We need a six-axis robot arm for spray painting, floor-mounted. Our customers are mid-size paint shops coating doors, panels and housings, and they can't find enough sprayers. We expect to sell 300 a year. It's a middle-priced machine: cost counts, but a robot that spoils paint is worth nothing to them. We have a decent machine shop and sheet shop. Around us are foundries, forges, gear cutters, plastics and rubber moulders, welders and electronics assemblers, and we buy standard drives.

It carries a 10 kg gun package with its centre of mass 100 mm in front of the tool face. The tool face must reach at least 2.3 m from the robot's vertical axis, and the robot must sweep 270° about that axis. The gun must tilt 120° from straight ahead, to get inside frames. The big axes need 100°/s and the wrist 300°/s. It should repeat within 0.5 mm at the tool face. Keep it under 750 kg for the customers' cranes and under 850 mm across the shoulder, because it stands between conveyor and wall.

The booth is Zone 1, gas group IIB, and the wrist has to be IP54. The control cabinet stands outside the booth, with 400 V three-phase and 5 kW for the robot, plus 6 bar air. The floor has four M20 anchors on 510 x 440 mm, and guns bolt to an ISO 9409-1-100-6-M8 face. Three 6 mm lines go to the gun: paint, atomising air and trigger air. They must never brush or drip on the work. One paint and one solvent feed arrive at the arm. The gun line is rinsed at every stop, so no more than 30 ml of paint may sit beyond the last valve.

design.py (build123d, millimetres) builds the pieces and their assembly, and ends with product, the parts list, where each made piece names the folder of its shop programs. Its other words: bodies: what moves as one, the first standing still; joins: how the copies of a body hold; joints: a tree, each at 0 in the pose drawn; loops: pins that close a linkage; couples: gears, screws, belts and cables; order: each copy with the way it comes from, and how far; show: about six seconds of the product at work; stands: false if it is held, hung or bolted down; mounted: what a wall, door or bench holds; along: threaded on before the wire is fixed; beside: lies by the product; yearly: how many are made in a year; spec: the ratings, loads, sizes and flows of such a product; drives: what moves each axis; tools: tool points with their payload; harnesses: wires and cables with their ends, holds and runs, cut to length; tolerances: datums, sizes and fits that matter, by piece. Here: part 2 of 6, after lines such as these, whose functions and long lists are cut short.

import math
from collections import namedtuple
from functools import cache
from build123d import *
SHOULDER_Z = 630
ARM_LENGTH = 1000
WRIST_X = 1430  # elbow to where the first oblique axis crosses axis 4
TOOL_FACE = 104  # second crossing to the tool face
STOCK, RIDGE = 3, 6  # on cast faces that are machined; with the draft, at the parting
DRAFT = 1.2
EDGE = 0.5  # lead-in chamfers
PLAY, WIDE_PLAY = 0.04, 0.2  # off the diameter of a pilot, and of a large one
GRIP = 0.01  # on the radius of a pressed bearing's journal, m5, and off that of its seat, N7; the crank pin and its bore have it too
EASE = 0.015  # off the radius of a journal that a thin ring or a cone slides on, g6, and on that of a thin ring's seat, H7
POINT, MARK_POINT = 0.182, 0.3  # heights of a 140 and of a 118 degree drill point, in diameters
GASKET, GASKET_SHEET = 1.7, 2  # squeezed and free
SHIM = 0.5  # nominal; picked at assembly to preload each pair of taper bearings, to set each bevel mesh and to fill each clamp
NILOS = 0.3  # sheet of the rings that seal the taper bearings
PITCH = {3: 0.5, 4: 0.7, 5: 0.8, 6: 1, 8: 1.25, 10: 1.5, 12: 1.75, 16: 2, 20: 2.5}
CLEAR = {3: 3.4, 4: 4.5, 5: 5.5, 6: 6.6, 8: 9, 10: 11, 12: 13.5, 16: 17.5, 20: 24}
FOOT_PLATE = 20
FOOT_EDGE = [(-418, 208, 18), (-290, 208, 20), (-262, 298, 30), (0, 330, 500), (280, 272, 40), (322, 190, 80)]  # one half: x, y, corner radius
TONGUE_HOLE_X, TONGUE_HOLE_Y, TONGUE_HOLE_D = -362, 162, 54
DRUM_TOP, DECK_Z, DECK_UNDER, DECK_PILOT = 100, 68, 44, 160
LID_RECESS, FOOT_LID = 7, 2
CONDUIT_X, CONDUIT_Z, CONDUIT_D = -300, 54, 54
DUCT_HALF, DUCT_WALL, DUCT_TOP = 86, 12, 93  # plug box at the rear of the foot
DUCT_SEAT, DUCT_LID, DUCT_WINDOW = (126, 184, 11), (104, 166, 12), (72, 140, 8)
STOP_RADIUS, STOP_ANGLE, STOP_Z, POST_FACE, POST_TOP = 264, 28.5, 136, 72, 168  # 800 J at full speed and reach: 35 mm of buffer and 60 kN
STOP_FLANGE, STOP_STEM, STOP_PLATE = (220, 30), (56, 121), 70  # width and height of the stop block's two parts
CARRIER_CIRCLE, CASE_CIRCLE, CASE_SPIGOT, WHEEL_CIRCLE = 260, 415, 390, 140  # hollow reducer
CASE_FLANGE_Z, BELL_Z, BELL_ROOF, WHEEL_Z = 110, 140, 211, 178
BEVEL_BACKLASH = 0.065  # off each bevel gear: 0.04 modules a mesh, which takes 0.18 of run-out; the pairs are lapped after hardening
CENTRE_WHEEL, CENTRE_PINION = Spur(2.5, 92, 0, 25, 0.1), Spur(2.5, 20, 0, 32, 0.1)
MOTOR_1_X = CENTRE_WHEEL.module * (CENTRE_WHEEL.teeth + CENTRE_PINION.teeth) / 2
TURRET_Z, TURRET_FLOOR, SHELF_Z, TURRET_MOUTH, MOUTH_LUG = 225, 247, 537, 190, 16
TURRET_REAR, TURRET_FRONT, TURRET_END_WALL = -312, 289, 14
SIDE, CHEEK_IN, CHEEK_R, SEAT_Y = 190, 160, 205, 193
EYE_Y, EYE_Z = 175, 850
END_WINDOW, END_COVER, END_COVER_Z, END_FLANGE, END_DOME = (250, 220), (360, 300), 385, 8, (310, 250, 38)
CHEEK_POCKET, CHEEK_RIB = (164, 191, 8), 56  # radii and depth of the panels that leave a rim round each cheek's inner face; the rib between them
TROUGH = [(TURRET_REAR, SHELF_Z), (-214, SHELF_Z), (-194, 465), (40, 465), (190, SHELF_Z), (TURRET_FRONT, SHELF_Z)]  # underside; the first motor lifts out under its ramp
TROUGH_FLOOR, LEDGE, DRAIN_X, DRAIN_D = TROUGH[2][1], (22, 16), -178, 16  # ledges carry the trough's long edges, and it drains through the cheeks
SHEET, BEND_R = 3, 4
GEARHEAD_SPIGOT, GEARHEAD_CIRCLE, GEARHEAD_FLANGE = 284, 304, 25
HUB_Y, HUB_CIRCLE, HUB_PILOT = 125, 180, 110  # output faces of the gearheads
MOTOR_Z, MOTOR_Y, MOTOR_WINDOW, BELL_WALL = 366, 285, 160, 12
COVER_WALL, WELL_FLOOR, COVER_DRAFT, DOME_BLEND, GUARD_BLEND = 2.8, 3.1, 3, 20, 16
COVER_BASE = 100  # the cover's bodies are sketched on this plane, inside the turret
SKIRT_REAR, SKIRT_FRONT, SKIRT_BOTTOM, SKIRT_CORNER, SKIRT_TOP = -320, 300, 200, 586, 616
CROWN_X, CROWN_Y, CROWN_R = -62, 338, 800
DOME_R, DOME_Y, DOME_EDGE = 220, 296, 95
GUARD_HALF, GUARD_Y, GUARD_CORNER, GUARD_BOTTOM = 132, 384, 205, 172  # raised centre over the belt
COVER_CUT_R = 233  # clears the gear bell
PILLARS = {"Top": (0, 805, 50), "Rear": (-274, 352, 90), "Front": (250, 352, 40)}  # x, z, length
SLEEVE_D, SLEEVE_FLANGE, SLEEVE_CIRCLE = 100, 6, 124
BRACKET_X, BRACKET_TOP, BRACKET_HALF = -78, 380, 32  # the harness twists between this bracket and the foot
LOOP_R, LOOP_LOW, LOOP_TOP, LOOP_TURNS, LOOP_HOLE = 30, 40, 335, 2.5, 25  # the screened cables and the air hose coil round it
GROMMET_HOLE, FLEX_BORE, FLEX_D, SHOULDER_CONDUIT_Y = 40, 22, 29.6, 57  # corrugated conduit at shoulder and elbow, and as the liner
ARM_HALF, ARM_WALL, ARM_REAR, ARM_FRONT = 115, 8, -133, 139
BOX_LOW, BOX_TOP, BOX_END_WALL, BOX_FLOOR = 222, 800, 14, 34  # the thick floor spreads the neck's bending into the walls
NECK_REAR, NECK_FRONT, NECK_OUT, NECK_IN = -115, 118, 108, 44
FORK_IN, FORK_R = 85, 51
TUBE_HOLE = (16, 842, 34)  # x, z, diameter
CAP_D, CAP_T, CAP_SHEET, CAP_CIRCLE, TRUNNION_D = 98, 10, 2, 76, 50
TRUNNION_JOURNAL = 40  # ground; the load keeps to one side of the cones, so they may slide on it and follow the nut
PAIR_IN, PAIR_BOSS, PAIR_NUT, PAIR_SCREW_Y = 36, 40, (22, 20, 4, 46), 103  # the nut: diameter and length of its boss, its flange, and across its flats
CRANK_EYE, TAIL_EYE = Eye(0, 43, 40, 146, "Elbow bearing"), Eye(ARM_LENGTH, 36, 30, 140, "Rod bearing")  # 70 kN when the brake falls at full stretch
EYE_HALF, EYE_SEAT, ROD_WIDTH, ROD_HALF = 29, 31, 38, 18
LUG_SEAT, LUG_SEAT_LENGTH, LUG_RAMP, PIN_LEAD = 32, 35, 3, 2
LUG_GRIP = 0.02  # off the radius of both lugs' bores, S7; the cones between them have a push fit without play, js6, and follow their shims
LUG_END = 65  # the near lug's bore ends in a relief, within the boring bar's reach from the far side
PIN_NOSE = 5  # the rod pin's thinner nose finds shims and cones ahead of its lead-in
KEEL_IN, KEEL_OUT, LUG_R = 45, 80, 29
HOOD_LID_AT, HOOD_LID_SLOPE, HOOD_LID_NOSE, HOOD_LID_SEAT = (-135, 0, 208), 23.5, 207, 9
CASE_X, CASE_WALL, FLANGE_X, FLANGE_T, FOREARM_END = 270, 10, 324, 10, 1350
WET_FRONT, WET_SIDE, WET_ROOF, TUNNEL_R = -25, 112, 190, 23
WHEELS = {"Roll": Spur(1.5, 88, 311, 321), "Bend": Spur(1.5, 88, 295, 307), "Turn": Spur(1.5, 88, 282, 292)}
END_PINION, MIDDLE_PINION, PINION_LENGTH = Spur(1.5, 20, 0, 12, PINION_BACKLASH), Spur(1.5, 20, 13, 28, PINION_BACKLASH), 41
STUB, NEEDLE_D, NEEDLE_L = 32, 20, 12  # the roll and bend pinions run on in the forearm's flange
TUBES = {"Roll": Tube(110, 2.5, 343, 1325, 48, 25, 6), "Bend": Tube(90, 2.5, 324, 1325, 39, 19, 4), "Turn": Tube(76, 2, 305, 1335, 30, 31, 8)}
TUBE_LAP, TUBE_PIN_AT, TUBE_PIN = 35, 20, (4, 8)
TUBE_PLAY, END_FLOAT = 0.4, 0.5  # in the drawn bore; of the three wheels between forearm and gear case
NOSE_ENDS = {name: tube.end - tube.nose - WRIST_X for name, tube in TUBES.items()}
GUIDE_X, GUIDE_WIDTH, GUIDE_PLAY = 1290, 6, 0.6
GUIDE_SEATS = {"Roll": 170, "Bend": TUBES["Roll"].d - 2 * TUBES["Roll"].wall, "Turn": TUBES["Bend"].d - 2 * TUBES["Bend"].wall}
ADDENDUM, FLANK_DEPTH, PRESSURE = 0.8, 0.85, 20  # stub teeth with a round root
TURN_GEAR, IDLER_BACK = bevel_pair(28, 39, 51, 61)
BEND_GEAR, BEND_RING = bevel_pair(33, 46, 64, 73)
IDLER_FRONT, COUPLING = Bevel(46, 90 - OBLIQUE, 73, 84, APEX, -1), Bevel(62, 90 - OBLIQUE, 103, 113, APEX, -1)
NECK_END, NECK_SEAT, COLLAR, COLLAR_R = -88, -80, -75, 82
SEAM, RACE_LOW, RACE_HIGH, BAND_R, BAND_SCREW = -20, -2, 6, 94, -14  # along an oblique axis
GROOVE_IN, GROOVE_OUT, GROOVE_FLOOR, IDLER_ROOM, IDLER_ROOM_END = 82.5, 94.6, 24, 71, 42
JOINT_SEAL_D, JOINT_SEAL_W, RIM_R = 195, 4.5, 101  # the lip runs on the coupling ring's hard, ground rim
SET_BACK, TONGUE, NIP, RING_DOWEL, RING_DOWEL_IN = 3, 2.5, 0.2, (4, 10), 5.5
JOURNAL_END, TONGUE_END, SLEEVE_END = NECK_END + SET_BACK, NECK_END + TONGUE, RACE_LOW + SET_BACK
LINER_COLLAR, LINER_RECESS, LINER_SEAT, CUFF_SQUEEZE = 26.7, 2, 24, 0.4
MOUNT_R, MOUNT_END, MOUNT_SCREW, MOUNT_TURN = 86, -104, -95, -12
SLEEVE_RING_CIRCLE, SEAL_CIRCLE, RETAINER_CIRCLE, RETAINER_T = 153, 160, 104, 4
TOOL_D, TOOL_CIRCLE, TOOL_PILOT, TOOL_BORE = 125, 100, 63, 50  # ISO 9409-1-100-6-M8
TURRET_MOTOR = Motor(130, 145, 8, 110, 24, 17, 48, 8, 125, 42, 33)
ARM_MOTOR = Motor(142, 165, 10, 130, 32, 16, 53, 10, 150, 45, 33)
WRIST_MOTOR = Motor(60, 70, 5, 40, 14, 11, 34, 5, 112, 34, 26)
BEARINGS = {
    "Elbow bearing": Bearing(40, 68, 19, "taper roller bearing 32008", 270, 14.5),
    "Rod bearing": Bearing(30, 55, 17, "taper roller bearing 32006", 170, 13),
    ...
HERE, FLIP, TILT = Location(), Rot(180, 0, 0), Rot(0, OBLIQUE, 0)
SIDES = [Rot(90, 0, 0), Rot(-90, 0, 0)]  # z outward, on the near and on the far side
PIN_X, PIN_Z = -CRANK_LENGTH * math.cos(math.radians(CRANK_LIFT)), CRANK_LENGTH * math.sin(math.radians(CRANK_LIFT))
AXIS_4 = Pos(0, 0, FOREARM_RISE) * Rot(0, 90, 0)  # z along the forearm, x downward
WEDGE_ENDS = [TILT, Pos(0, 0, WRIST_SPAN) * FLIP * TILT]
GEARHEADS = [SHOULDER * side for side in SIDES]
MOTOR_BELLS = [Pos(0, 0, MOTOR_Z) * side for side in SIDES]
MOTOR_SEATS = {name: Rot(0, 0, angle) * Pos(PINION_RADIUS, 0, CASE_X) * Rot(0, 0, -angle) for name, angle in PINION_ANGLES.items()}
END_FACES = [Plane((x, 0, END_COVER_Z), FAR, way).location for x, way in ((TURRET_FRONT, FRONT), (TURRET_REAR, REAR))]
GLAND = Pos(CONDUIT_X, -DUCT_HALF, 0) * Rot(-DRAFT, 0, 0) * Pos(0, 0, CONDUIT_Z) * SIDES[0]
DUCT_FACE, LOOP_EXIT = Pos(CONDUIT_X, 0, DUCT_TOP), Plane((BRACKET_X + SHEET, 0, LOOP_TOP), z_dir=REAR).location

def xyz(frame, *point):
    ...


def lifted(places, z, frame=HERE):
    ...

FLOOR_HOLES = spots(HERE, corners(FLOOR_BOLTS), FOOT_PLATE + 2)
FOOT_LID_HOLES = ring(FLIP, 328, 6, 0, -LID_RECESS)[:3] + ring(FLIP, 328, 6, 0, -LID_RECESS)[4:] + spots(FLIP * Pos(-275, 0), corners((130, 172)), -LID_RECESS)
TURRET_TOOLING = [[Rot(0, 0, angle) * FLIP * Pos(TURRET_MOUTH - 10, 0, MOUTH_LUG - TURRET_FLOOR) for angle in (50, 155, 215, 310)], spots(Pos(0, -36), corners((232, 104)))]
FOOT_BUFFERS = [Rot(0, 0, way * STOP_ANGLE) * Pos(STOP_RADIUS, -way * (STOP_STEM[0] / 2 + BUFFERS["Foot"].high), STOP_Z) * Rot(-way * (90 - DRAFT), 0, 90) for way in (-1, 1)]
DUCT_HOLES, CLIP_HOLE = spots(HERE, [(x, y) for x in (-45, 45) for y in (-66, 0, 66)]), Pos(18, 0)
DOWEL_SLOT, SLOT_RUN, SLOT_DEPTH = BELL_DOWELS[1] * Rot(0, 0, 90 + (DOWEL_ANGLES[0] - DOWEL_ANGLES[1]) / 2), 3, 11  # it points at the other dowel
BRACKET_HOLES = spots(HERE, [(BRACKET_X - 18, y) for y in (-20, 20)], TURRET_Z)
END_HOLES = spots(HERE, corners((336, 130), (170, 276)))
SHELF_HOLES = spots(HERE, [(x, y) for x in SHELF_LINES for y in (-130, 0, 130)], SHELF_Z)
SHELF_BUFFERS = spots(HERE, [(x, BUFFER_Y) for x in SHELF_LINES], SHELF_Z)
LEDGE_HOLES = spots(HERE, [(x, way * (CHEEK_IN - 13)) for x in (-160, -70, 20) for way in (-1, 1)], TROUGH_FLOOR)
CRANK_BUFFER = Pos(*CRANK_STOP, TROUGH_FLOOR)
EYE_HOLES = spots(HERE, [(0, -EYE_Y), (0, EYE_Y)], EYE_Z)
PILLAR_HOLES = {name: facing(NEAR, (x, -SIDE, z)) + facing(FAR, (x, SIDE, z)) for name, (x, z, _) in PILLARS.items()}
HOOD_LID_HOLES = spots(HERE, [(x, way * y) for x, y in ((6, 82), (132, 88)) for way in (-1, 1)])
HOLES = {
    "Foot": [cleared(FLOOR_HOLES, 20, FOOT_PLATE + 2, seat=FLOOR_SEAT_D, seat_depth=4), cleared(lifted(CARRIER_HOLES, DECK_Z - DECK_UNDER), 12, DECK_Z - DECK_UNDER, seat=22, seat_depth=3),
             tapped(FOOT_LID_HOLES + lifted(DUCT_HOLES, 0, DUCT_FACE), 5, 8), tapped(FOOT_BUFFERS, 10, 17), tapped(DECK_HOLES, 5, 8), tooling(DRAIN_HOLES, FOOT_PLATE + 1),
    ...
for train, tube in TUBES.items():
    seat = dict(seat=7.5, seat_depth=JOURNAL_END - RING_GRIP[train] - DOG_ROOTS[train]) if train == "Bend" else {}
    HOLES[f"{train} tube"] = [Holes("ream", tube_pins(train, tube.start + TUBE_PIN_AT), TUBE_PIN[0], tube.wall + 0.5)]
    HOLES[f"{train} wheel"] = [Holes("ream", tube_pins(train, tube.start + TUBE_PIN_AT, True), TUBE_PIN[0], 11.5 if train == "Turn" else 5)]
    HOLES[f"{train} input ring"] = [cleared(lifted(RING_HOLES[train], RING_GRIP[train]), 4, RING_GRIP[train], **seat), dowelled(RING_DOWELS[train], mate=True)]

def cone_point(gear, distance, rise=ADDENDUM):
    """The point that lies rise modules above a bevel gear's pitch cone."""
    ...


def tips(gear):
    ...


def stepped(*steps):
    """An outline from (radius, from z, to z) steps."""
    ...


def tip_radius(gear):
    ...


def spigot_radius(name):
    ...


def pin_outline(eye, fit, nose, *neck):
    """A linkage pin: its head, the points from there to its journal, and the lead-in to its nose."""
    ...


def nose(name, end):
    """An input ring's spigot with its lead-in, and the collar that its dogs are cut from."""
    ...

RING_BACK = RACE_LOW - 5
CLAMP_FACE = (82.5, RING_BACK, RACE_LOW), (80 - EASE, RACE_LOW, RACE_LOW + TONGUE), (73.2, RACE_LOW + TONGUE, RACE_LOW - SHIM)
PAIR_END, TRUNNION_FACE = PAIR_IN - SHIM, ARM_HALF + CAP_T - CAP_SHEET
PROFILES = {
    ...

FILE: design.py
    "Liner sleeve": [*stepped((LINER_COLLAR - 0.2, 0.2, LINER_RECESS), (TOOL_BORE / 2 + 0.04, LINER_RECESS, LINER_SEAT)), (22, LINER_SEAT), (17, 16), (17, 8), (22, 0.2)],
    "Liner cuff": [*stepped((LINER_COLLAR - 0.3, TONGUE - SET_BACK - CUFF_SQUEEZE, LINER_RECESS), ((TOOL_BORE + CUFF_SQUEEZE) / 2, LINER_RECESS, LINER_SEAT - 2)), (24, LINER_SEAT), (19, LINER_SEAT),
                   *stepped(((FLEX_D - CUFF_SQUEEZE) / 2, 17, 7)), (20, TONGUE - SET_BACK - CUFF_SQUEEZE)],
    "Crank pin": pin_outline(CRANK_EYE, GRIP, 0),
    "Rod pin": pin_outline(TAIL_EYE, 0, PIN_NOSE, *stepped((LUG_SEAT / 2, 0, LUG_SEAT_LENGTH)), (TAIL_EYE.pin / 2, LUG_SEAT_LENGTH + LUG_RAMP)),
    "Trunnion": stepped((TRUNNION_JOURNAL / 2 - EASE, PAIR_END, KEEL_OUT + SHIM), (TRUNNION_D / 2 - PLAY / 2, KEEL_OUT + SHIM, ARM_HALF), (CAP_D / 2, ARM_HALF, TRUNNION_FACE), (10, TRUNNION_FACE, PAIR_SCREW_Y),
                        (CLEAR[12] / 2, PAIR_SCREW_Y, PAIR_END + PAIR_NUT[1] + 1), (PAIR_NUT[0] / 2, PAIR_END + PAIR_NUT[1] + 1, PAIR_END)),
    "Trunnion nut": stepped((TRUNNION_D / 2, PAIR_END - PAIR_NUT[2], PAIR_END), ((PAIR_NUT[0] - WIDE_PLAY) / 2, PAIR_END, PAIR_END + PAIR_NUT[1]), (0, PAIR_END + PAIR_NUT[1], PAIR_END - PAIR_NUT[2])),
    "End pinion": stepped((tip_radius(END_PINION), 0, END_PINION.high), (12, END_PINION.high, PINION_LENGTH), (WRIST_MOTOR.shaft / 2, PINION_LENGTH, 0)),
    "Middle pinion": stepped((12, 0, MIDDLE_PINION.low), (tip_radius(MIDDLE_PINION), MIDDLE_PINION.low, MIDDLE_PINION.high), (12, MIDDLE_PINION.high, PINION_LENGTH),
                             (WRIST_MOTOR.shaft / 2, PINION_LENGTH, 0)),
    "Turn wheel": stepped((30 + GRIP, 272, 280), (32.5, 280, 282), (tip_radius(WHEELS["Turn"]), 282, 292), (40, 292, 295), (37.5 + GRIP, 295, 305), (spigot_radius("Turn"), 305, 305 + TUBE_LAP),
                          (TOOL_BORE / 2, 305 + TUBE_LAP, 272 + LINER_RECESS), (LINER_COLLAR, 272 + LINER_RECESS, 272)),
    "Bend wheel": stepped((tip_radius(WHEELS["Bend"]), 295, 307), (60, 307, 310), (45.5, 310, 311), (42.5 + GRIP, 311, 324), (spigot_radius("Bend"), 324.5, 324 + TUBE_LAP),
                          (39, 324 + TUBE_LAP, 306), (45, 306, 305), (47.5 + EASE, 305, 295)),
    "Roll wheel": stepped((tip_radius(WHEELS["Roll"]), 311, 321), (62, 321, 329), (56, 329, 330), (52.5 + GRIP, 330, 343), (spigot_radius("Roll"), 343.5, 343 + TUBE_LAP),
                          (48, 343 + TUBE_LAP, 325), (52, 325, 324), (55 + EASE, 324, 311)),
    "Turn input ring": stepped(*nose("Turn", NECK_END), (35 - EASE, NECK_END, TONGUE_END), (TOOL_BORE / 2, TONGUE_END, NOSE_ENDS["Turn"] + LINER_RECESS),
                               (LINER_COLLAR, NOSE_ENDS["Turn"] + LINER_RECESS, NOSE_ENDS["Turn"])),
    "Bend input ring": stepped(*nose("Bend", -94), (52.5, -94, NECK_END), (50 - EASE, NECK_END, TONGUE_END), (43.2, TONGUE_END, NECK_END - SHIM), (39, NECK_END - SHIM, NOSE_ENDS["Bend"])),
    "Roll input ring": stepped(*nose("Roll", -102), (57, -102, -98), (67.5, -98, NECK_END), (65 - EASE, NECK_END, TONGUE_END), (58.2, TONGUE_END, NECK_END - SHIM), (55.5, NECK_END - SHIM, -95),
                               (51.5, -95, -99), (47, -99, NOSE_ENDS["Roll"])),
    "Mounting ring": stepped((MOUNT_R - WIDE_PLAY / 2, MOUNT_END, NECK_SEAT - NIP), (73 + EASE, NECK_SEAT - NIP, NECK_END), (70.5, NECK_END, MOUNT_END)),
    "Seal plate": stepped((92, NECK_SEAT, NECK_SEAT + RETAINER_T), (71, NECK_SEAT + RETAINER_T, NECK_SEAT)),
    "Retainer": stepped((61, NECK_END - RETAINER_T, NECK_END), (41, NECK_END, NECK_END - RETAINER_T)),
    "Tool flange": stepped((TOOL_D / 2, -TOOL_FACE, -93), (37.5, -93, NECK_END), (35 - EASE, NECK_END, TONGUE_END), (TOOL_BORE / 2, TONGUE_END, 6 - TOOL_FACE), (TOOL_PILOT / 2, 6 - TOOL_FACE, -TOOL_FACE)),
    "Turn gear": [*stepped((35 - EASE, JOURNAL_END, NECK_SEAT + SHIM), (37.5, NECK_SEAT + SHIM, -49.5)), (tips(TURN_GEAR)[1][0], -42), *tips(TURN_GEAR)[::-1], (31, -41),
                  *stepped((TOOL_BORE / 2, -47, JOURNAL_END + LINER_RECESS), (LINER_COLLAR, JOURNAL_END + LINER_RECESS, JOURNAL_END))],
    "Bend gear": [*stepped((50 - EASE, JOURNAL_END, NECK_SEAT + SHIM), (52.5, NECK_SEAT + SHIM, -53)), *tips(BEND_GEAR)[::-1], *stepped((40.5, -50, NECK_SEAT), (43 + EASE, NECK_SEAT, JOURNAL_END))],
    "Bend ring": [*tips(BEND_RING), (72.5, RING_BACK), *stepped(*CLAMP_FACE), (tips(BEND_RING)[0][0], RACE_LOW - SHIM)],
    "Clamp ring": stepped(*CLAMP_FACE, (70.5, RACE_LOW - SHIM, RING_BACK)),
    "Idler": [*tips(IDLER_BACK), (61, RACE_LOW), *stepped((65 - PLAY / 2, RACE_LOW, RACE_HIGH + SHIM), (67.5, RACE_HIGH + SHIM, 28)), *tips(IDLER_FRONT)[::-1], (56.5, 33), (tips(IDLER_BACK)[0][0], 2)],
    "Coupling ring": [(BAND_R, SEAM + NIP), (BAND_R, tips(COUPLING)[1][1]), tips(COUPLING)[0],
                      *stepped((83.5, 19, RACE_HIGH + 1), (85.5, RACE_HIGH + 1, RACE_HIGH), (88 + EASE, RACE_HIGH, SEAM + NIP))],
}
for train, tube in TUBES.items():
    PROFILES[f"{train} guide"] = stepped(((GUIDE_SEATS[train] - WIDE_PLAY) / 2, GUIDE_X, GUIDE_X + GUIDE_WIDTH), ((tube.d + GUIDE_PLAY) / 2, GUIDE_X + GUIDE_WIDTH, GUIDE_X))
# Bevel teeth of each piece, with the place of the first gap in pitches from +x.
BEVELS = {"Turn gear": [(TURN_GEAR, 0.5)], "Bend gear": [(BEND_GEAR, 0.5)], "Bend ring": [(BEND_RING, 0)], "Idler": [(IDLER_BACK, 0), (IDLER_FRONT, 0.25)],
          "Coupling ring": [(COUPLING, 0.25)]}

# ---------------------------------------------------------------- machined seats of the castings
Seat = namedtuple("Seat", "name frame inner outer floor top lead", defaults=(False,))  # a ring that is cut from above, along the frame's z
ARM_FORK = [Pos(0, 0, ARM_LENGTH) * side for side in SIDES]
TUBE_SIDE = Pos(TUBE_HOLE[0], 0, TUBE_HOLE[1]) * SIDES[0]
PIN_SIDES, PIN_FACE_D = [Pos(PIN_X, 0, PIN_Z) * side for side in SIDES], 44
ROD_EYES = [(Pos(0, 0, eye.z) * side, eye, BEARINGS[eye.bearing]) for eye in (CRANK_EYE, TAIL_EYE) for side in SIDES]
NEEDLE_SEATS = lifted([MOTOR_SEATS["Roll"], MOTOR_SEATS["Bend"]], FLANGE_X - CASE_X)
SPIGOT_SEATS = [Seat("spigot end", TILT, 70, 100, RACE_LOW, RACE_LOW + STOCK + 2), Seat("spigot", TILT, 88 - WIDE_PLAY / 2, 108, SEAM, RACE_LOW, True),
                Seat("gear room", TILT, 69, 81, SEAM, RACE_LOW), Seat("ring room", TILT, 73, 85, RING_BACK - 1, RACE_LOW)]
SEATS = {
    "Foot": [Seat("pilot top", HERE, 42, 90, DECK_Z + 4, DECK_Z + 4 + STOCK), Seat("deck", HERE, DECK_PILOT / 2 - PLAY / 2, 176, DECK_Z, DECK_Z + 4, True)],
    "Gear bell": [Seat("top", HERE, 40, 226, TURRET_Z, TURRET_Z + STOCK), Seat("sleeve bore", HERE, 34, SLEEVE_D / 2, BELL_ROOF - 1, TURRET_Z, True),
                  Seat("motor pilot", Pos(MOTOR_1_X, 0), 34, TURRET_MOTOR.pilot / 2, BELL_ROOF - 1, TURRET_Z, True),
                  Seat("rim", FLIP, 186, 230, -BELL_Z, STOCK - BELL_Z), Seat("reducer pilot", FLIP, 175, CASE_SPIGOT / 2, -170, -BELL_Z, True)],
    "Turret": [*[Seat("gearhead seat", at, 132, 168.5, SEAT_Y, SEAT_Y + STOCK) for at in GEARHEADS],
               *[Seat("gearhead bore", at, 122, GEARHEAD_SPIGOT / 2, CHEEK_IN - 1, SEAT_Y, True) for at in GEARHEADS], *[Seat("eye seat", at, 0, 32, 0, STOCK + 1) for at in EYE_HOLES]],
    "Motor bell": [Seat("top", HERE, 56, 122, MOTOR_Y + BELL_WALL, MOTOR_Y + BELL_WALL + STOCK), Seat("motor pilot", HERE, 45, ARM_MOTOR.pilot / 2, MOTOR_Y - STOCK - 1, MOTOR_Y + BELL_WALL)],
    "Vertical arm": [Seat("pilot top", SIDES[0], 36, 64, HUB_Y + 4, HUB_Y + 4 + STOCK), Seat("hub face", SIDES[0], HUB_PILOT / 2 - PLAY / 2, 122, HUB_Y, HUB_Y + 4, True),
                     *[Seat("cap seat", at, 0, 54, ARM_HALF, ARM_HALF + STOCK) for at in ARM_FORK],
                     *[Seat("trunnion bore", at, 0, TRUNNION_D / 2, FORK_IN - 1, ARM_HALF, True) for at in ARM_FORK],
                     Seat("tube hole", TUBE_SIDE, 0, TUBE_HOLE[2] / 2, FORK_IN - 1, ARM_HALF, True)],
    "Crank": [Seat("pilot top", SIDES[1], 36, 64, HUB_Y + 4, HUB_Y + 4 + STOCK), Seat("hub face", SIDES[1], HUB_PILOT / 2 - PLAY / 2, 116, HUB_Y, HUB_Y + 4, True),
              Seat("washer seat", PIN_SIDES[1], 0, 28, CRANK_EYE.span - EYE_SEAT, HUB_Y - 2), Seat("boss face", PIN_SIDES[0], 0, 40, -EYE_SEAT, STOCK - EYE_SEAT),
              Seat("pin bore", PIN_SIDES[0], 0, CRANK_EYE.pin / 2 - GRIP, EYE_SEAT - CRANK_EYE.span - 1, -EYE_SEAT, True)],
    "Rod": [*[Seat("eye face", at, 0, eye.radius + 4, EYE_HALF, EYE_HALF + STOCK) for at, eye, _ in ROD_EYES],
            *[Seat("eye bore", at, 0, size.d / 2 - 3.5, -EYE_HALF, EYE_HALF) for at, _, size in ROD_EYES[1::2]],
            *[Seat("bearing seat", at, 0, size.d / 2 - GRIP, EYE_SEAT - NILOS - size.width, EYE_HALF, True) for at, _, size in ROD_EYES]],
    "Elbow housing": [*[Seat("pivot face", side, 0, 48, KEEL_OUT, KEEL_OUT + STOCK) for side in SIDES], *[Seat("pivot bore", side, 0, 30, PAIR_BOSS - 1, KEEL_OUT) for side in SIDES],
                      *[Seat("back seat", side, 0, 34 - GRIP, PAIR_BOSS - 1, PAIR_IN + NILOS + 19) for side in SIDES], *[Seat("back lead-in", side, 0, 34.3, PAIR_BOSS - 1, PAIR_BOSS + 1.5) for side in SIDES],
                      *[Seat("bearing seat", side, 0, 34 - GRIP, KEEL_OUT - NILOS - 19, KEEL_OUT, True) for side in SIDES], *[Seat("pin face", at, 0, PIN_FACE_D / 2, TAIL_EYE.span / 2, KEEL_OUT) for at in PIN_SIDES],
                      Seat("pin bore", PIN_SIDES[1], 0, LUG_SEAT / 2 - LUG_GRIP, EYE_SEAT - STOCK - 2, TAIL_EYE.span / 2, True),  # the near lug is bored in line, through the far one
                      Seat("pin bore", PIN_SIDES[1], 0, TAIL_EYE.pin / 2 - LUG_GRIP, -LUG_END - 1, STOCK - EYE_SEAT),
                      Seat("pin relief", PIN_SIDES[0], 0, TAIL_EYE.pin / 2 + EDGE, LUG_END, TAIL_EYE.span / 2)],
    "Hood lid": [Seat("screw pocket", hole, 0, 8, HOOD_LID_SEAT, 46 if hole.position.X < 50 else 32) for hole in HOOD_LID_HOLES],
    "Gear case": [Seat("hose bore", HERE, 0, TUNNEL_R, CASE_X - 1, CASE_X + CASE_WALL), Seat("relief", HERE, 0, 35, CASE_X + 1.5, CASE_X + CASE_WALL),
                  Seat("bearing seat", HERE, 0, 38 + EASE, CASE_X + 2, CASE_X + CASE_WALL, True),
                  *[Seat("gearhead pilot", at, 0, WRIST_MOTOR.pilot / 2, -1, CASE_WALL) for at in MOTOR_SEATS.values()]],
    "Forearm": [Seat("tube bore", AXIS_4 * FLIP, 41, 61.5, -354, -FLANGE_X), Seat("bearing seat", AXIS_4 * FLIP, 45, 65 + EASE, -TUBES["Roll"].start - END_FLOAT, -FLANGE_X, True),
                *[Seat("needle bearing seat", AXIS_4 * at * FLIP, 0, NEEDLE_D / 2 - 2 * GRIP, -NEEDLE_L - 2, 0, True) for at in NEEDLE_SEATS],
                Seat("end face", AXIS_4, 72, 104, FOREARM_END, FOREARM_END + STOCK + 2), Seat("wrist seat", AXIS_4, 66, MOUNT_R, WRIST_X + MOUNT_END, FOREARM_END, True),
                Seat("guide seat", AXIS_4, 64.7, GUIDE_SEATS["Roll"] / 2, GUIDE_X, WRIST_X + MOUNT_END)],
    "Inner housing": [*SPIGOT_SEATS, Seat("neck end", FLIP, 46, 76, -JOURNAL_END, STOCK + 2 - JOURNAL_END), Seat("collar", FLIP, 67.5, 90, -COLLAR, -JOURNAL_END),
                      Seat("bearing journal", FLIP, 65 - EASE, 81, -NECK_SEAT, -JOURNAL_END, True), Seat("gear bore", FLIP, 35, 55, 52, -JOURNAL_END),
                      Seat("bearing seat", FLIP, 42, 58 + EASE, -NECK_SEAT, -JOURNAL_END, True)],
    "Outer housing": [*SPIGOT_SEATS, Seat("end face", FLIP, 30, 70, -NECK_END - NIP, STOCK + 2 - NECK_END), Seat("gear bore", FLIP, 20, 40.5, 68, -NECK_END),
                      Seat("bearing seat", FLIP, 27, 43 + EASE, -NECK_SEAT, -NECK_END - NIP, True)],
    "Middle housing": [seat for end in WEDGE_ENDS for seat in (
        Seat("sleeve end", end * FLIP, 62, 106, -SLEEVE_END, STOCK + 2 - SLEEVE_END), Seat("bearing journal", end * FLIP, 80 - EASE, 93, -RACE_HIGH - SHIM, -SLEEVE_END, True),
        Seat("seal seat", end * FLIP, 84, JOINT_SEAL_D / 2, -RACE_HIGH - SHIM, -SLEEVE_END, True), Seat("gear groove", end * FLIP, GROOVE_IN, GROOVE_OUT, -GROOVE_FLOOR, -RACE_HIGH),
        Seat("idler room", end * FLIP, 51, IDLER_ROOM, -IDLER_ROOM_END, -SLEEVE_END), Seat("bearing seat", end * FLIP, 57, 73 + EASE, -RACE_HIGH, -SLEEVE_END, True))],
}


# ================================================================ sketches and features that pieces share
def outline(points, plane=Plane.XY):
    """A closed sketch through (x, y) or (x, y, corner radius)."""
    with BuildSketch(plane) as sketch:
        Polygon(*[point[:2] for point in points], align=None)
        for x, y, *radius in points:
            if radius:
                fillet(sketch.vertices().sort_by_distance((x, y, 0))[0], radius[0])
    return sketch.sketch


def oblong(width, height, radius, at=(0, 0)):
    with BuildSketch() as sketch:
        with Locations(at):
            RectangleRounded(width, height, radius)
    return sketch.sketch


def both_sides(half):
    return [(x, -y, r) for x, y, r in half] + half[::-1]


def rounded(width, height, radius):
    return [(i * width / 2, k * height / 2, radius) for i, k in ((-1, -1), (1, -1), (1, 1), (-1, 1))]


def disc(radius, at=(0, 0)):
    with BuildSketch() as sketch:
        with Locations(at):
            Circle(radius)
    return sketch.sketch


def prism(sketch, low, high, frame=HERE):
    return frame * Pos(0, 0, low) * Solid.extrude(sketch.face(), (0, 0, high - low))

def drafted(sketch, base, *ends, frame=HERE, taper=DRAFT):
    """A sketch at height base, drawn out with draft to one end or to both."""
    halves = [Solid.extrude_taper(sketch.face(), (0, 0, abs(end - base)), taper) for end in ends]
    halves = [half if end > base else half.mirror(Plane.XY) for half, end in zip(halves, ends)]
    return frame * Pos(0, 0, base) * (halves[0].fuse(halves[1]) if len(halves) > 1 else halves[0])


def spun(points, frame=HERE):
    """A solid of revolution about the frame's z."""
    return frame * Solid.revolve(outline(points, Plane.XZ).face(), 360, Axis.Z)


def rod(radius, low, high, frame=HERE):
    return frame * Pos(0, 0, low) * Solid.make_cylinder(radius, high - low)


def block(xs, ys, zs, radius=0):
    solid = Solid.make_box(xs[1] - xs[0], ys[1] - ys[0], zs[1] - zs[0], Plane((xs[0], ys[0], zs[0])))
    return solid.fillet(radius, solid.edges()) if radius else solid


def facetted(facets, radius, wall=0):
    """The body inside the facets with all edges rounded; with a wall, the room inside it."""
    solid = block(*[(-1500, 1500)] * 3)
    for point, way in facets:
        solid = solid.split(Plane(point, z_dir=way).offset(-radius), Keep.BOTTOM)
    return solid.offset_3d(None, radius - wall, kind=Kind.ARC)


def paired(facets):
    return [((x, k * y, z), (a, k * b, c)) for (x, y, z), (a, b, c) in facets for k in (1, -1)]


def chamfered(points):
    """A turned outline with its square outside corners broken."""
    out = []
    for before, here, after in zip(points[-1:] + points[:-1], points, points[1:] + points[:1]):
        a, b = Vector(here) - Vector(before), Vector(after) - Vector(here)
        size = min(EDGE, a.length / 3, b.length / 3)
        if here[0] > 0 and abs(a.dot(b)) < 1e-6 and a.cross(b).Z > 0:
            out += [tuple(Vector(here) + way.normalized() * step)[:2] for way, step in ((a, -size), (b, size))]
        else:
            out.append(here)
    return out


def pilot_drill(holes):
    """Diameter and full depth of the drill that opens a hole."""
    d = {"tap": round(holes.d - PITCH.get(holes.d, 0), 2), "ream": holes.d - 0.2}.get(holes.kind, holes.d)
    return d, holes.depth + holes.blind * (2 * PITCH[holes.d] if holes.kind == "tap" else holes.beyond)


def holes_of(name):
    """A piece's holes as solids; threads stand at their major diameter."""
    cutters = []
    for holes in HOLES.get(name, []):
        r, (d, deep) = holes.d / 2, pilot_drill(holes)
        if holes.kind == "sink":
            mouth = [(0, 0.2), (holes.seat / 2 + 0.2, 0.2), (r, r - holes.seat / 2)]
        elif holes.seat:
            mouth = [(0, holes.seat_depth), (holes.seat / 2, holes.seat_depth), (holes.seat / 2, 0), (r, 0)]
        else:
            mouth = [(0, 0.2), (r, 0.2)]
        if holes.blind:
            end = [(r, -holes.depth), (d / 2, -holes.depth), (d / 2, -deep), (0, -deep - (MARK_POINT if holes.kind == "mark" else POINT) * d)]
        else:
            end = [(r, -holes.depth - 1), (0, -holes.depth - 1)]
        cutter = spun(list(dict.fromkeys(mouth + end)))
        cutters += [place * cutter for place in holes.places]
    return cutters


def is_spigot(seat):
    return seat.name in ("deck", "hub face", "spigot", "collar", "bearing journal")


def is_undercut(seat):
    return seat.name.startswith("back")


def seats_of(name):
    """A casting's machined rings as solids, with the lead-in of each pilot."""
    cutters = []
    for seat in SEATS.get(name, []):
        inner, outer, top = seat.inner, seat.outer, seat.top
        if is_undercut(seat):
            mouth = [(outer, top), (inner, top)]
        elif not seat.lead:
            mouth = [(outer, top + 0.2), (inner, top + 0.2)]
        elif is_spigot(seat):
            mouth = [(outer, top + 0.2), (inner - EDGE - 0.2, top + 0.2), (inner, top - EDGE)]
        else:
            mouth = [(outer, top - EDGE), (outer + EDGE + 0.2, top + 0.2), (inner, top + 0.2)]
        cutters.append(spun([(inner, seat.floor), (outer, seat.floor), *mouth], seat.frame))
    return cutters


def machine(name):
    """Cuts the piece's seats and holes in the part that is being built."""
    for seat in seats_of(name):
        add(seat, mode=Mode.SUBTRACT)
    if name in HOLES:
        add(holes_of(name), mode=Mode.SUBTRACT)


def involute(angle):
    return math.tan(angle) - angle


def spur_gaps(gear):
    """The tooth gaps of a spur gear, with a tooth on +x."""
    pressure, pitch = math.radians(PRESSURE), gear.module * gear.teeth / 2
    base, root, tip = pitch * math.cos(pressure), pitch - 1.25 * gear.module, pitch + 1.1 * gear.module

    def flank(r, side):
        half = (math.pi / 2 + gear.backlash / gear.module) / gear.teeth + involute(math.acos(min(base / r, 1))) - involute(pressure)
        return r * math.cos(half), side * r * math.sin(half)

    start = max(root, base)
    with BuildSketch() as gap:
        with BuildLine():
            for side in (1, -1):
                ThreePointArc(flank(start, side), flank(pitch, side), flank(tip, side))
                if start > root:
                    Line(flank(root, side), flank(start, side))
            Line(flank(root, 1), flank(root, -1))
            Polyline(flank(tip, 1), (tip + 1, 0), flank(tip, -1))
        make_face()
    cutter = prism(gap.sketch, gear.low - 0.5, gear.high + 0.5)
    return [Rot(0, 0, 360 * (k + 0.5) / gear.teeth) * cutter for k in range(gear.teeth)]


def bevel_flank(gear, rise):
    """Half width and height of a bevel gear's gap, in modules, on the involute of its back cone."""
    pressure, pitch = math.radians(PRESSURE), gear.teeth / 2 / math.cos(math.radians(gear.cone))
    module = 2 * gear.outer * math.sin(math.radians(gear.cone)) / gear.teeth
    half = (math.pi / 2 + BEVEL_BACKLASH / module) / (2 * pitch) + involute(math.acos(pitch * math.cos(pressure) / (pitch + rise))) - involute(pressure)
    return (pitch + rise) * math.sin(half), (pitch + rise) * math.cos(half) - pitch


def bevel_section(gear, distance):
    """A gap across the tooth at that cone distance, on +x: flank, round root, flank."""
    module = 2 * distance * math.sin(math.radians(gear.cone)) / gear.teeth

    def point(half, high):
        r, z = cone_point(gear, distance, high)
        return r, half * module, z

    flank = [bevel_flank(gear, rise) for rise in (ADDENDUM + 0.3, 0, -FLANK_DEPTH)]
    half, high = flank[-1]
    return [Edge.make_three_point_arc(*[point(w, h) for w, h in flank]), Edge.make_three_point_arc(point(half, high), point(0, high - 0.7 * half), point(-half, high)),
            Edge.make_three_point_arc(*[point(-w, h) for w, h in flank[::-1]])]


def bevel_span(gear):
    """Cone distances between which the cutter runs through a gap."""
    return gear.inner - 2, gear.outer + (7 if gear.cone < 90 else 2)


def bevel_gaps(gear, first):
    sections = [bevel_section(gear, distance) for distance in bevel_span(gear)]
    cutter = Solid.make_loft([Wire([*edges, Edge.make_line(edges[2] @ 1, edges[0] @ 0)]) for edges in sections], ruled=True)
    return [Rot(0, 0, 360 * (k + first) / gear.teeth) * cutter for k in range(gear.teeth)]


def keyway_depth(motor):
    return motor.shaft / 2 + (2.3 if motor.key < 8 else 3.3)  # DIN 6885


def keyway(motor, low, high):
    return block((0, keyway_depth(motor)), (-motor.key / 2, motor.key / 2), (low, high))


def turned(name, spur=None, motor=None):
    """A turned piece with its holes, teeth and keyway."""
    with BuildPart() as piece:
        revolve(outline(chamfered(PROFILES[name]), Plane.XZ), Axis.Z)
        machine(name)
        if motor:
            add(keyway(motor, -1, 60), mode=Mode.SUBTRACT)
        if spur:
            add(spur_gaps(spur), mode=Mode.SUBTRACT)
        for gear, first in BEVELS.get(name, []):
            add(bevel_gaps(gear, first), mode=Mode.SUBTRACT)
    return piece.part


def flat(sketch, thickness, holes=(), d=0, window=None):
    """A piece that is cut from sheet."""
    with BuildPart() as plate:
        extrude(sketch, thickness)
        if window:
            extrude(window, thickness, mode=Mode.SUBTRACT)
        with Locations(*[(hole.position.X, hole.position.Y, thickness) for hole in holes]):
            Hole(d / 2)
    return plate.part


def folded(line, half):
    """Sheet that is bent along y: line is its lower face in x and z, from the left."""
    ways = [(Vector(b) - Vector(a)).normalized() for a, b in zip(line, line[1:])]
    lower, upper = [], []
    for point, a, b in zip(line, ways[:1] + ways, ways + ways[-1:]):
        across = Vector(-a.Y - b.Y, a.X + b.X) * (SHEET / (1 + a.dot(b)))
        turn = a.cross(b).Z
        radii = [(), ()] if abs(turn) < 1e-6 else [(BEND_R + SHEET,), (BEND_R,)][:: 1 if turn > 0 else -1]
        lower.append((*point, *radii[0]))
        upper.append((point[0] + across.X, point[1] + across.Y, *radii[1]))
    return prism(outline(lower + upper[::-1]), -half, half, SIDES[0])


# ================================================================ foot and axis 1
def keyhole(radius, half, rear):
    """The foot's cable room in plan: a circle with a duct to the rear."""
    with BuildSketch() as sketch:
        Circle(radius)
        with Locations((rear / 2, 0)):
            RectangleRounded(-rear, 2 * half, 12)
        fillet(sketch.vertices().filter_by_position(Axis.X, -radius, -radius / 2), 12)
    return sketch.sketch


@cache
def foot_casting():
    """Each casting is its outer body, with machining stock, and the rooms that cores leave in it."""
    post = FOOT_BUFFERS[1] * Pos(STOP_Z, 0)  # the middle of the stop post's face, down at the floor
    with BuildPart() as body:
        add(drafted(outline(both_sides(FOOT_EDGE)), -STOCK, FOOT_PLATE))
        add(spun([(0, 10), (274, 10), (254, 22, 10), (248, DRUM_TOP, 6), (231, DRUM_TOP, 6), (228, FOOT_PLATE + 1, 8), (174, FOOT_PLATE + 1, 8), (171, DECK_Z + STOCK),
                  (85, DECK_Z + STOCK), (84, DECK_Z + 4 + STOCK), (0, DECK_Z + 4 + STOCK)]))
        add(drafted(oblong(118, 2 * DUCT_HALF, 14, (CONDUIT_X + 4, 0)), 0, DUCT_TOP + STOCK))
        add(drafted(oblong(130, 2 * DUCT_HALF - 4, 10, (-190, 0)), 0, DECK_UNDER + 10))
        add(drafted(outline(both_sides([(*xyz(post, 0, y, 0)[:2], 4) for y in (POST_FACE / 2, -POST_FACE / 2)])), 0, POST_TOP))
        add(drafted(oblong(30, 40, 4, (STOP_RADIUS - 12, 0)), 0, DRUM_TOP - 8))
        add([drafted(disc(28), -4, 2, frame=hole, taper=20) for hole in FLOOR_HOLES])
        add([drafted(disc(TONGUE_HOLE_D / 2 + 1, (TONGUE_HOLE_X, way * TONGUE_HOLE_Y)), FOOT_PLATE + 1, -STOCK - 1, taper=3) for way in (-1, 1)], mode=Mode.SUBTRACT)
    with BuildPart() as room:
        add(prism(keyhole(176, 98, -353), -STOCK, LID_RECESS))
        add(prism(keyhole(154, DUCT_HALF - DUCT_WALL - 3, -330), 0, DECK_UNDER - 2))
        add(drafted(oblong(74, 2 * (DUCT_HALF - DUCT_WALL), 4, (CONDUIT_X, 0)), 0, DUCT_TOP - 5))
        add(prism(oblong(*DUCT_WINDOW), -6, STOCK, DUCT_FACE))
        add(spun([(0, 0), (70, 0), (70, DECK_UNDER - 2), (50, DECK_UNDER - 2, 18), (50, DECK_Z + 4 + STOCK), (0, DECK_Z + 4 + STOCK)]))
        add(rod(25.5, -DUCT_WALL - 4, 1, GLAND))
    return body.part, [room.part]


def make_foot():
    body, rooms = foot_casting()
    with BuildPart() as foot:
        add(body)
        add(rooms, mode=Mode.SUBTRACT)
        split(bisect_by=Plane.XY, keep=Keep.TOP)
        add(prism(oblong(*DUCT_SEAT), 0, DRUM_TOP - DUCT_TOP + 1, DUCT_FACE), mode=Mode.SUBTRACT)
        machine("Foot")
    return foot.part


def make_foot_lid():  # bedded on sealant
    return flat(keyhole(173, 95, -350), FOOT_LID, FOOT_LID_HOLES, CLEAR[5])


def make_duct_lid():  # over the floor cables' plugs
    with BuildPart() as lid:
        add(flat(oblong(*DUCT_LID), SHEET, DUCT_HOLES, CLEAR[5]))
        machine("Duct lid")
    return lid.part


def make_duct_gasket():
    return flat(oblong(*DUCT_LID), GASKET_SHEET, DUCT_HOLES, CLEAR[5], oblong(*DUCT_WINDOW))


@cache
def gear_bell_casting():
    with BuildPart() as body:
        add(spun([(0, BELL_Z - STOCK), (224, BELL_Z - STOCK), (222, TURRET_Z + STOCK), (0, TURRET_Z + STOCK)]))
    with BuildPart() as room:
        add(spun([(0, BELL_Z - STOCK), (192, BELL_Z - STOCK), (190, BELL_ROOF, 3), (0, BELL_ROOF)]))
        add(rod(60, 166, BELL_ROOF, Pos(MOTOR_1_X, 0)))
        add(rod(SLEEVE_D / 2 - STOCK, BELL_ROOF - 1, TURRET_Z + STOCK))
        add(rod(TURRET_MOTOR.pilot / 2 - STOCK, BELL_ROOF - 1, TURRET_Z + STOCK, Pos(MOTOR_1_X, 0)))
    return body.part, [room.part]


def make_gear_bell():
    body, rooms = gear_bell_casting()
    with BuildPart() as bell:
        add(body)
        add(rooms, mode=Mode.SUBTRACT)
        machine("Gear bell")
    return bell.part


def make_centre_wheel():
    return turned("Centre wheel", CENTRE_WHEEL)


def make_centre_pinion():
    return turned("Centre pinion", CENTRE_PINION, TURRET_MOTOR)


def make_cable_sleeve():
    return turned("Cable sleeve")


BRACKET_LINE = [(BRACKET_X - 28, TURRET_Z), (BRACKET_X + SHEET, TURRET_Z), (BRACKET_X + SHEET, BRACKET_TOP), (30, BRACKET_TOP)]


def make_harness_bracket():
    with BuildPart() as bracket:
        add(folded(BRACKET_LINE, BRACKET_HALF))
        add([rod(CLEAR[5] / 2, -1, SHEET + 1, hole) for hole in BRACKET_HOLES], mode=Mode.SUBTRACT)
        with Locations((0, 0, BRACKET_TOP + SHEET)):
            Hole(GROMMET_HOLE / 2, SHEET)
        add(rod(LOOP_HOLE / 2, 0, SHEET, LOOP_EXIT), mode=Mode.SUBTRACT)
    return bracket.part


# ================================================================ turret
@cache
def turret_casting():
    lean = 4  # what the draft takes off between the parting and a side
    rear, front, low = TURRET_REAR - RIDGE, TURRET_FRONT + RIDGE, TURRET_Z - RIDGE
    with BuildSketch() as side:
        Polygon((rear, low), (front, low), (front, 572), (190, 628), (-190, 628), (rear, 562), align=None)
        with Locations((0, SHOULDER_Z)):
            Circle(CHEEK_R + lean)
        Polygon((-32, 825), (32, 825), (20, EYE_Z + RIDGE), (-20, EYE_Z + RIDGE), align=None)
    with BuildPart() as body:
        add(drafted(side.sketch, 0, SIDE, -SIDE, frame=SIDES[0]) & block((TURRET_REAR - STOCK, TURRET_FRONT + STOCK), (-300, 300), (0, 900)))
        add(rod(219, low, TURRET_FLOOR + 20) & drafted(outline([(-230, low + 0.5), (230, low + 0.5), (230, TURRET_FLOOR + 19), (-230, TURRET_FLOOR + 19)]), 0, 220, -220, frame=SIDES[0]))
        add([drafted(disc(168), SIDE, SEAT_Y + STOCK, frame=at, taper=10) for at in GEARHEADS])
        add([drafted(oblong(232, 188, 16), SIDE, SEAT_Y + STOCK, frame=at, taper=10) for at in MOTOR_BELLS])
    with BuildSketch() as window:  # its four lugs hold the casting on the mill
        RectangleRounded(*END_WINDOW, 30)
        add([oblong(40, 22, 10, (math.copysign(END_WINDOW[0] / 2, lug.position.X), lug.position.Y)) for lug in TURRET_TOOLING[1]], mode=Mode.SUBTRACT)
    with BuildSketch() as panels:
        Circle(CHEEK_POCKET[1])
        Circle(CHEEK_POCKET[0], mode=Mode.SUBTRACT)
        Rectangle(CHEEK_RIB, 2 * CHEEK_R, mode=Mode.SUBTRACT)
        with Locations((0, -CHEEK_RIB)):
            Rectangle(2 * CHEEK_R, CHEEK_R, align=(Align.CENTER, Align.MAX), mode=Mode.SUBTRACT)
        fillet(panels.vertices(), 8)
    with BuildPart() as room:  # the purged chamber
        inside = (-CHEEK_IN, CHEEK_IN)
        add(block((TURRET_REAR + TURRET_END_WALL, TURRET_FRONT - TURRET_END_WALL), inside, (TURRET_FLOOR, SHELF_Z - 15), 5))
        add(block((TURRET_REAR + 48, TURRET_FRONT - 48), inside, (SHELF_Z - 40, SHELF_Z + 1)))
        add(block((rear - 1, front + 1), inside, (SHELF_Z, EYE_Z + 10)))
        add([prism(oblong(226, 2 * LEDGE[0], 8, (-77, y)), TROUGH_FLOOR - LEDGE[1], TROUGH_FLOOR) for y in inside], mode=Mode.SUBTRACT)
        add(prism(oblong(56, 120, 20, (0, 32)), -40, 0, CRANK_BUFFER), mode=Mode.SUBTRACT)
        add([prism(window.sketch, -TURRET_END_WALL - 5, RIDGE + 1, at) for at in END_FACES])
        add([rod(GEARHEAD_SPIGOT / 2 - 4, CHEEK_IN - 1, SEAT_Y + STOCK, at) for at in GEARHEADS])
        add([prism(oblong(MOTOR_WINDOW, MOTOR_WINDOW, 16), CHEEK_IN - 1, SEAT_Y + STOCK, at) for at in MOTOR_BELLS])
        add(rod(TURRET_MOUTH, low - 1, TURRET_FLOOR + 1))
        add([prism(oblong(40, 22, 10, (9, 0)), -MOUTH_LUG, 0, lug) for lug in TURRET_TOOLING[0]], mode=Mode.SUBTRACT)
        add(prism(oblong(140, 142, 12, (MOTOR_1_X, 0)), low - 1, TURRET_FLOOR + 1))
        add([prism(panel, CHEEK_IN - 1, CHEEK_IN + CHEEK_POCKET[2], at) for panel in panels.faces() for at in GEARHEADS])
    return body.part, [room.part]


def make_turret():
    body, rooms = turret_casting()
    with BuildPart() as turret:
        add(body)
        add(rooms, mode=Mode.SUBTRACT)
        add(block((TURRET_REAR, TURRET_FRONT), (-300, 300), (TURRET_Z, 900)), mode=Mode.INTERSECT)
        add([prism(oblong(240, 192, 11), SEAT_Y, SEAT_Y + STOCK + 1, at) for at in MOTOR_BELLS], mode=Mode.SUBTRACT)
        machine("Turret")
        with BuildSketch(Plane(DOWEL_SLOT)):
            SlotCenterToCenter(SLOT_RUN, 10)
        extrude(amount=SLOT_DEPTH, mode=Mode.SUBTRACT)
    return turret.part


def stop_outline(stock=0):
    (wide, thick), (stem, high) = STOP_FLANGE, STOP_STEM
    half = [(stem / 2, -high, 4), (stem / 2, -thick, 16), (wide / 2, -thick, 4), (wide / 2, stock)]
    return outline(half + [(-x, *rest) for x, *rest in half[::-1]])


def make_stop_block():  # meets the buffers on the foot's post
    with BuildPart() as stop:
        extrude(stop_outline(), STOP_PLATE)
        machine("Stop block")
    return stop.part


TROUGH_HOLES = [(SHELF_HOLES + LEDGE_HOLES, CLEAR[6]), (SHELF_BUFFERS, CLEAR[10]), ([CRANK_BUFFER], CLEAR[12]), ([Pos(0, SHOULDER_CONDUIT_Y, TROUGH_FLOOR)], GROMMET_HOLE)]


def make_trough_plate():
    with BuildPart() as plate:
        add(folded(TROUGH, CHEEK_IN - 2))
        add([rod(d / 2, -1, SHEET + 1, hole) for holes, d in TROUGH_HOLES for hole in holes], mode=Mode.SUBTRACT)
    return plate.part


@cache
def end_cover_casting():
    def dome(wall):
        solid = drafted(oblong(END_DOME[0] - 2 * wall, END_DOME[1] - 2 * wall, 70 - wall), -STOCK, END_DOME[2] - wall, taper=24)
        return solid.fillet(30 - wall, solid.faces().sort_by(Axis.Z)[-1].edges())

    with BuildPart() as body:
        add(drafted(oblong(*END_COVER, 45), -STOCK, END_FLANGE, taper=3))
        add(dome(0))
    return body.part, [dome(6)]


def make_end_cover():
    body, rooms = end_cover_casting()
    with BuildPart() as cover:
        add(body)
        add(rooms, mode=Mode.SUBTRACT)
        split(bisect_by=Plane.XY, keep=Keep.TOP)
        machine("End cover")
    return cover.part


def make_end_gasket():
    return flat(oblong(*END_COVER, 45), GASKET_SHEET, END_HOLES, CLEAR[6], oblong(*END_WINDOW, 30))


MOTOR_SEAT = (148, 148, 11)  # milled floor inside the motor bell


@cache
def motor_bell_casting():
    with BuildPart() as body:
        add(drafted(oblong(230, 186, 16), SEAT_Y - STOCK, SEAT_Y + BELL_WALL + 1))
        add(drafted(oblong(172, 172, 22), SEAT_Y, MOTOR_Y + BELL_WALL + STOCK))
    with BuildPart() as room:
        add(drafted(oblong(158, 158, 15), SEAT_Y - STOCK, MOTOR_Y - STOCK))
        add(rod(ARM_MOTOR.pilot / 2 - STOCK, SEAT_Y, MOTOR_Y + BELL_WALL + STOCK))
    return body.part, [room.part]


def make_motor_bell():
    body, rooms = motor_bell_casting()
    with BuildPart() as bell:
        add(body)
        add(rooms, mode=Mode.SUBTRACT)
        split(bisect_by=Plane.XY.offset(SEAT_Y), keep=Keep.TOP)
        add(prism(oblong(*MOTOR_SEAT), SEAT_Y, MOTOR_Y), mode=Mode.SUBTRACT)
        machine("Motor bell")
    return bell.part


@cache
def cover_body(wall):
    """The near side cover as a solid: crowned skirt, dome and belt guard, blended. With a wall, the room inside."""
    base, start = Plane.XZ.offset(COVER_BASE), Plane.XZ.offset(SIDE - 20)
    rear, front, low = SKIRT_REAR + wall, SKIRT_FRONT - wall, SKIRT_BOTTOM + wall
    with BuildPart() as skirt:
        extrude(outline([(rear, low, 50 - wall), (front, low, 50 - wall), (front, SKIRT_CORNER - wall, 50 - wall), (200, SKIRT_TOP - wall, 80 - wall),
                         (-200, SKIRT_TOP - wall, 80 - wall), (rear, SKIRT_CORNER - wall, 50 - wall)], base), 260, taper=COVER_DRAFT)
        with Locations((CROWN_X, CROWN_R - CROWN_Y, 450)):
            Cylinder(CROWN_R - wall, 600, mode=Mode.INTERSECT)
        fillet(skirt.faces().sort_by(Axis.Y)[0].edges(), 30 - wall)
    dome = spun([(0, COVER_BASE), (DOME_R - wall, COVER_BASE), (DOME_R - 12 - wall, DOME_Y - wall, DOME_EDGE - wall), (0, DOME_Y - wall)], GEARHEADS[0] * Rot(0, 0, -90))
    half = GUARD_HALF - wall
    with BuildPart() as guard:
        with BuildSketch(base) as shield:
            with BuildLine():
                Line((half, SHOULDER_Z), (half, GUARD_CORNER + wall))
                ThreePointArc((half, GUARD_CORNER + wall), (0, GUARD_BOTTOM + wall), (-half, GUARD_CORNER + wall))
                Line((-half, GUARD_CORNER + wall), (-half, SHOULDER_Z))
                ThreePointArc((-half, SHOULDER_Z), (0, SHOULDER_Z + half), (half, SHOULDER_Z))
            make_face()
            fillet(shield.vertices().group_by(Axis.Y)[0], 45 - wall)
        extrude(amount=GUARD_Y - COVER_BASE - wall, taper=COVER_DRAFT)
        fillet(guard.faces().sort_by(Axis.Y)[0].edges(), 16 - wall)
    body = skirt.part.solid().split(start, Keep.TOP)
    for bulge, blend in ((dome, DOME_BLEND), (guard.part.solid(), GUARD_BLEND)):
        bulge = bulge.split(start, Keep.TOP)
        both = body + bulge
        body = both.fillet(blend + wall, [edge for edge in new_edges(body, bulge, combined=both) if edge.center().Y < 19 - SIDE])
    pockets = [spun([(0, 0), (14 + wall, 0, 3 + wall), (28 + wall, 100), (0, 100)], PILLAR_HOLES[name][0] * Pos(0, 0, length + (0 if wall else WELL_FLOOR))) for name, (_, _, length) in PILLARS.items()]
    sunken = body.cut(*pockets)
    return sunken.fillet(6 - wall, new_edges(body, *pockets, combined=sunken))


@cache
def make_near_cover():
    with BuildPart() as cover:
        add(cover_body(0))
        split(bisect_by=Plane.XZ.offset(SIDE + 0.5), keep=Keep.TOP)
        add(cover_body(COVER_WALL), mode=Mode.SUBTRACT)
        add(rod(COVER_CUT_R, GUARD_BOTTOM - 10, TURRET_Z + 10), mode=Mode.SUBTRACT)
        add([rod(5, length - 1, length + COVER_WALL + 1, PILLAR_HOLES[name][0]) for name, (_, _, length) in PILLARS.items()], mode=Mode.SUBTRACT)
    return cover.part


def make_far_cover():
    with BuildPart() as cover:
        add(make_near_cover())
        mirror(about=Plane.XZ, mode=Mode.REPLACE)
    return cover.part


# ================================================================ vertical arm, crank and rod
VALVE_WINDOW, FRONT_WINDOW = (200, 144, 30), (116, 388, 20)


def neck_block():
    with BuildSketch() as neck:
        Polygon((NECK_REAR, 0), (NECK_FRONT, 0), (NECK_FRONT, BOX_LOW + 10), (NECK_REAR, BOX_LOW + 10), align=None)
        Circle(NECK_FRONT + 2)
    return drafted(neck.sketch, 0, NECK_OUT, frame=SIDES[0])
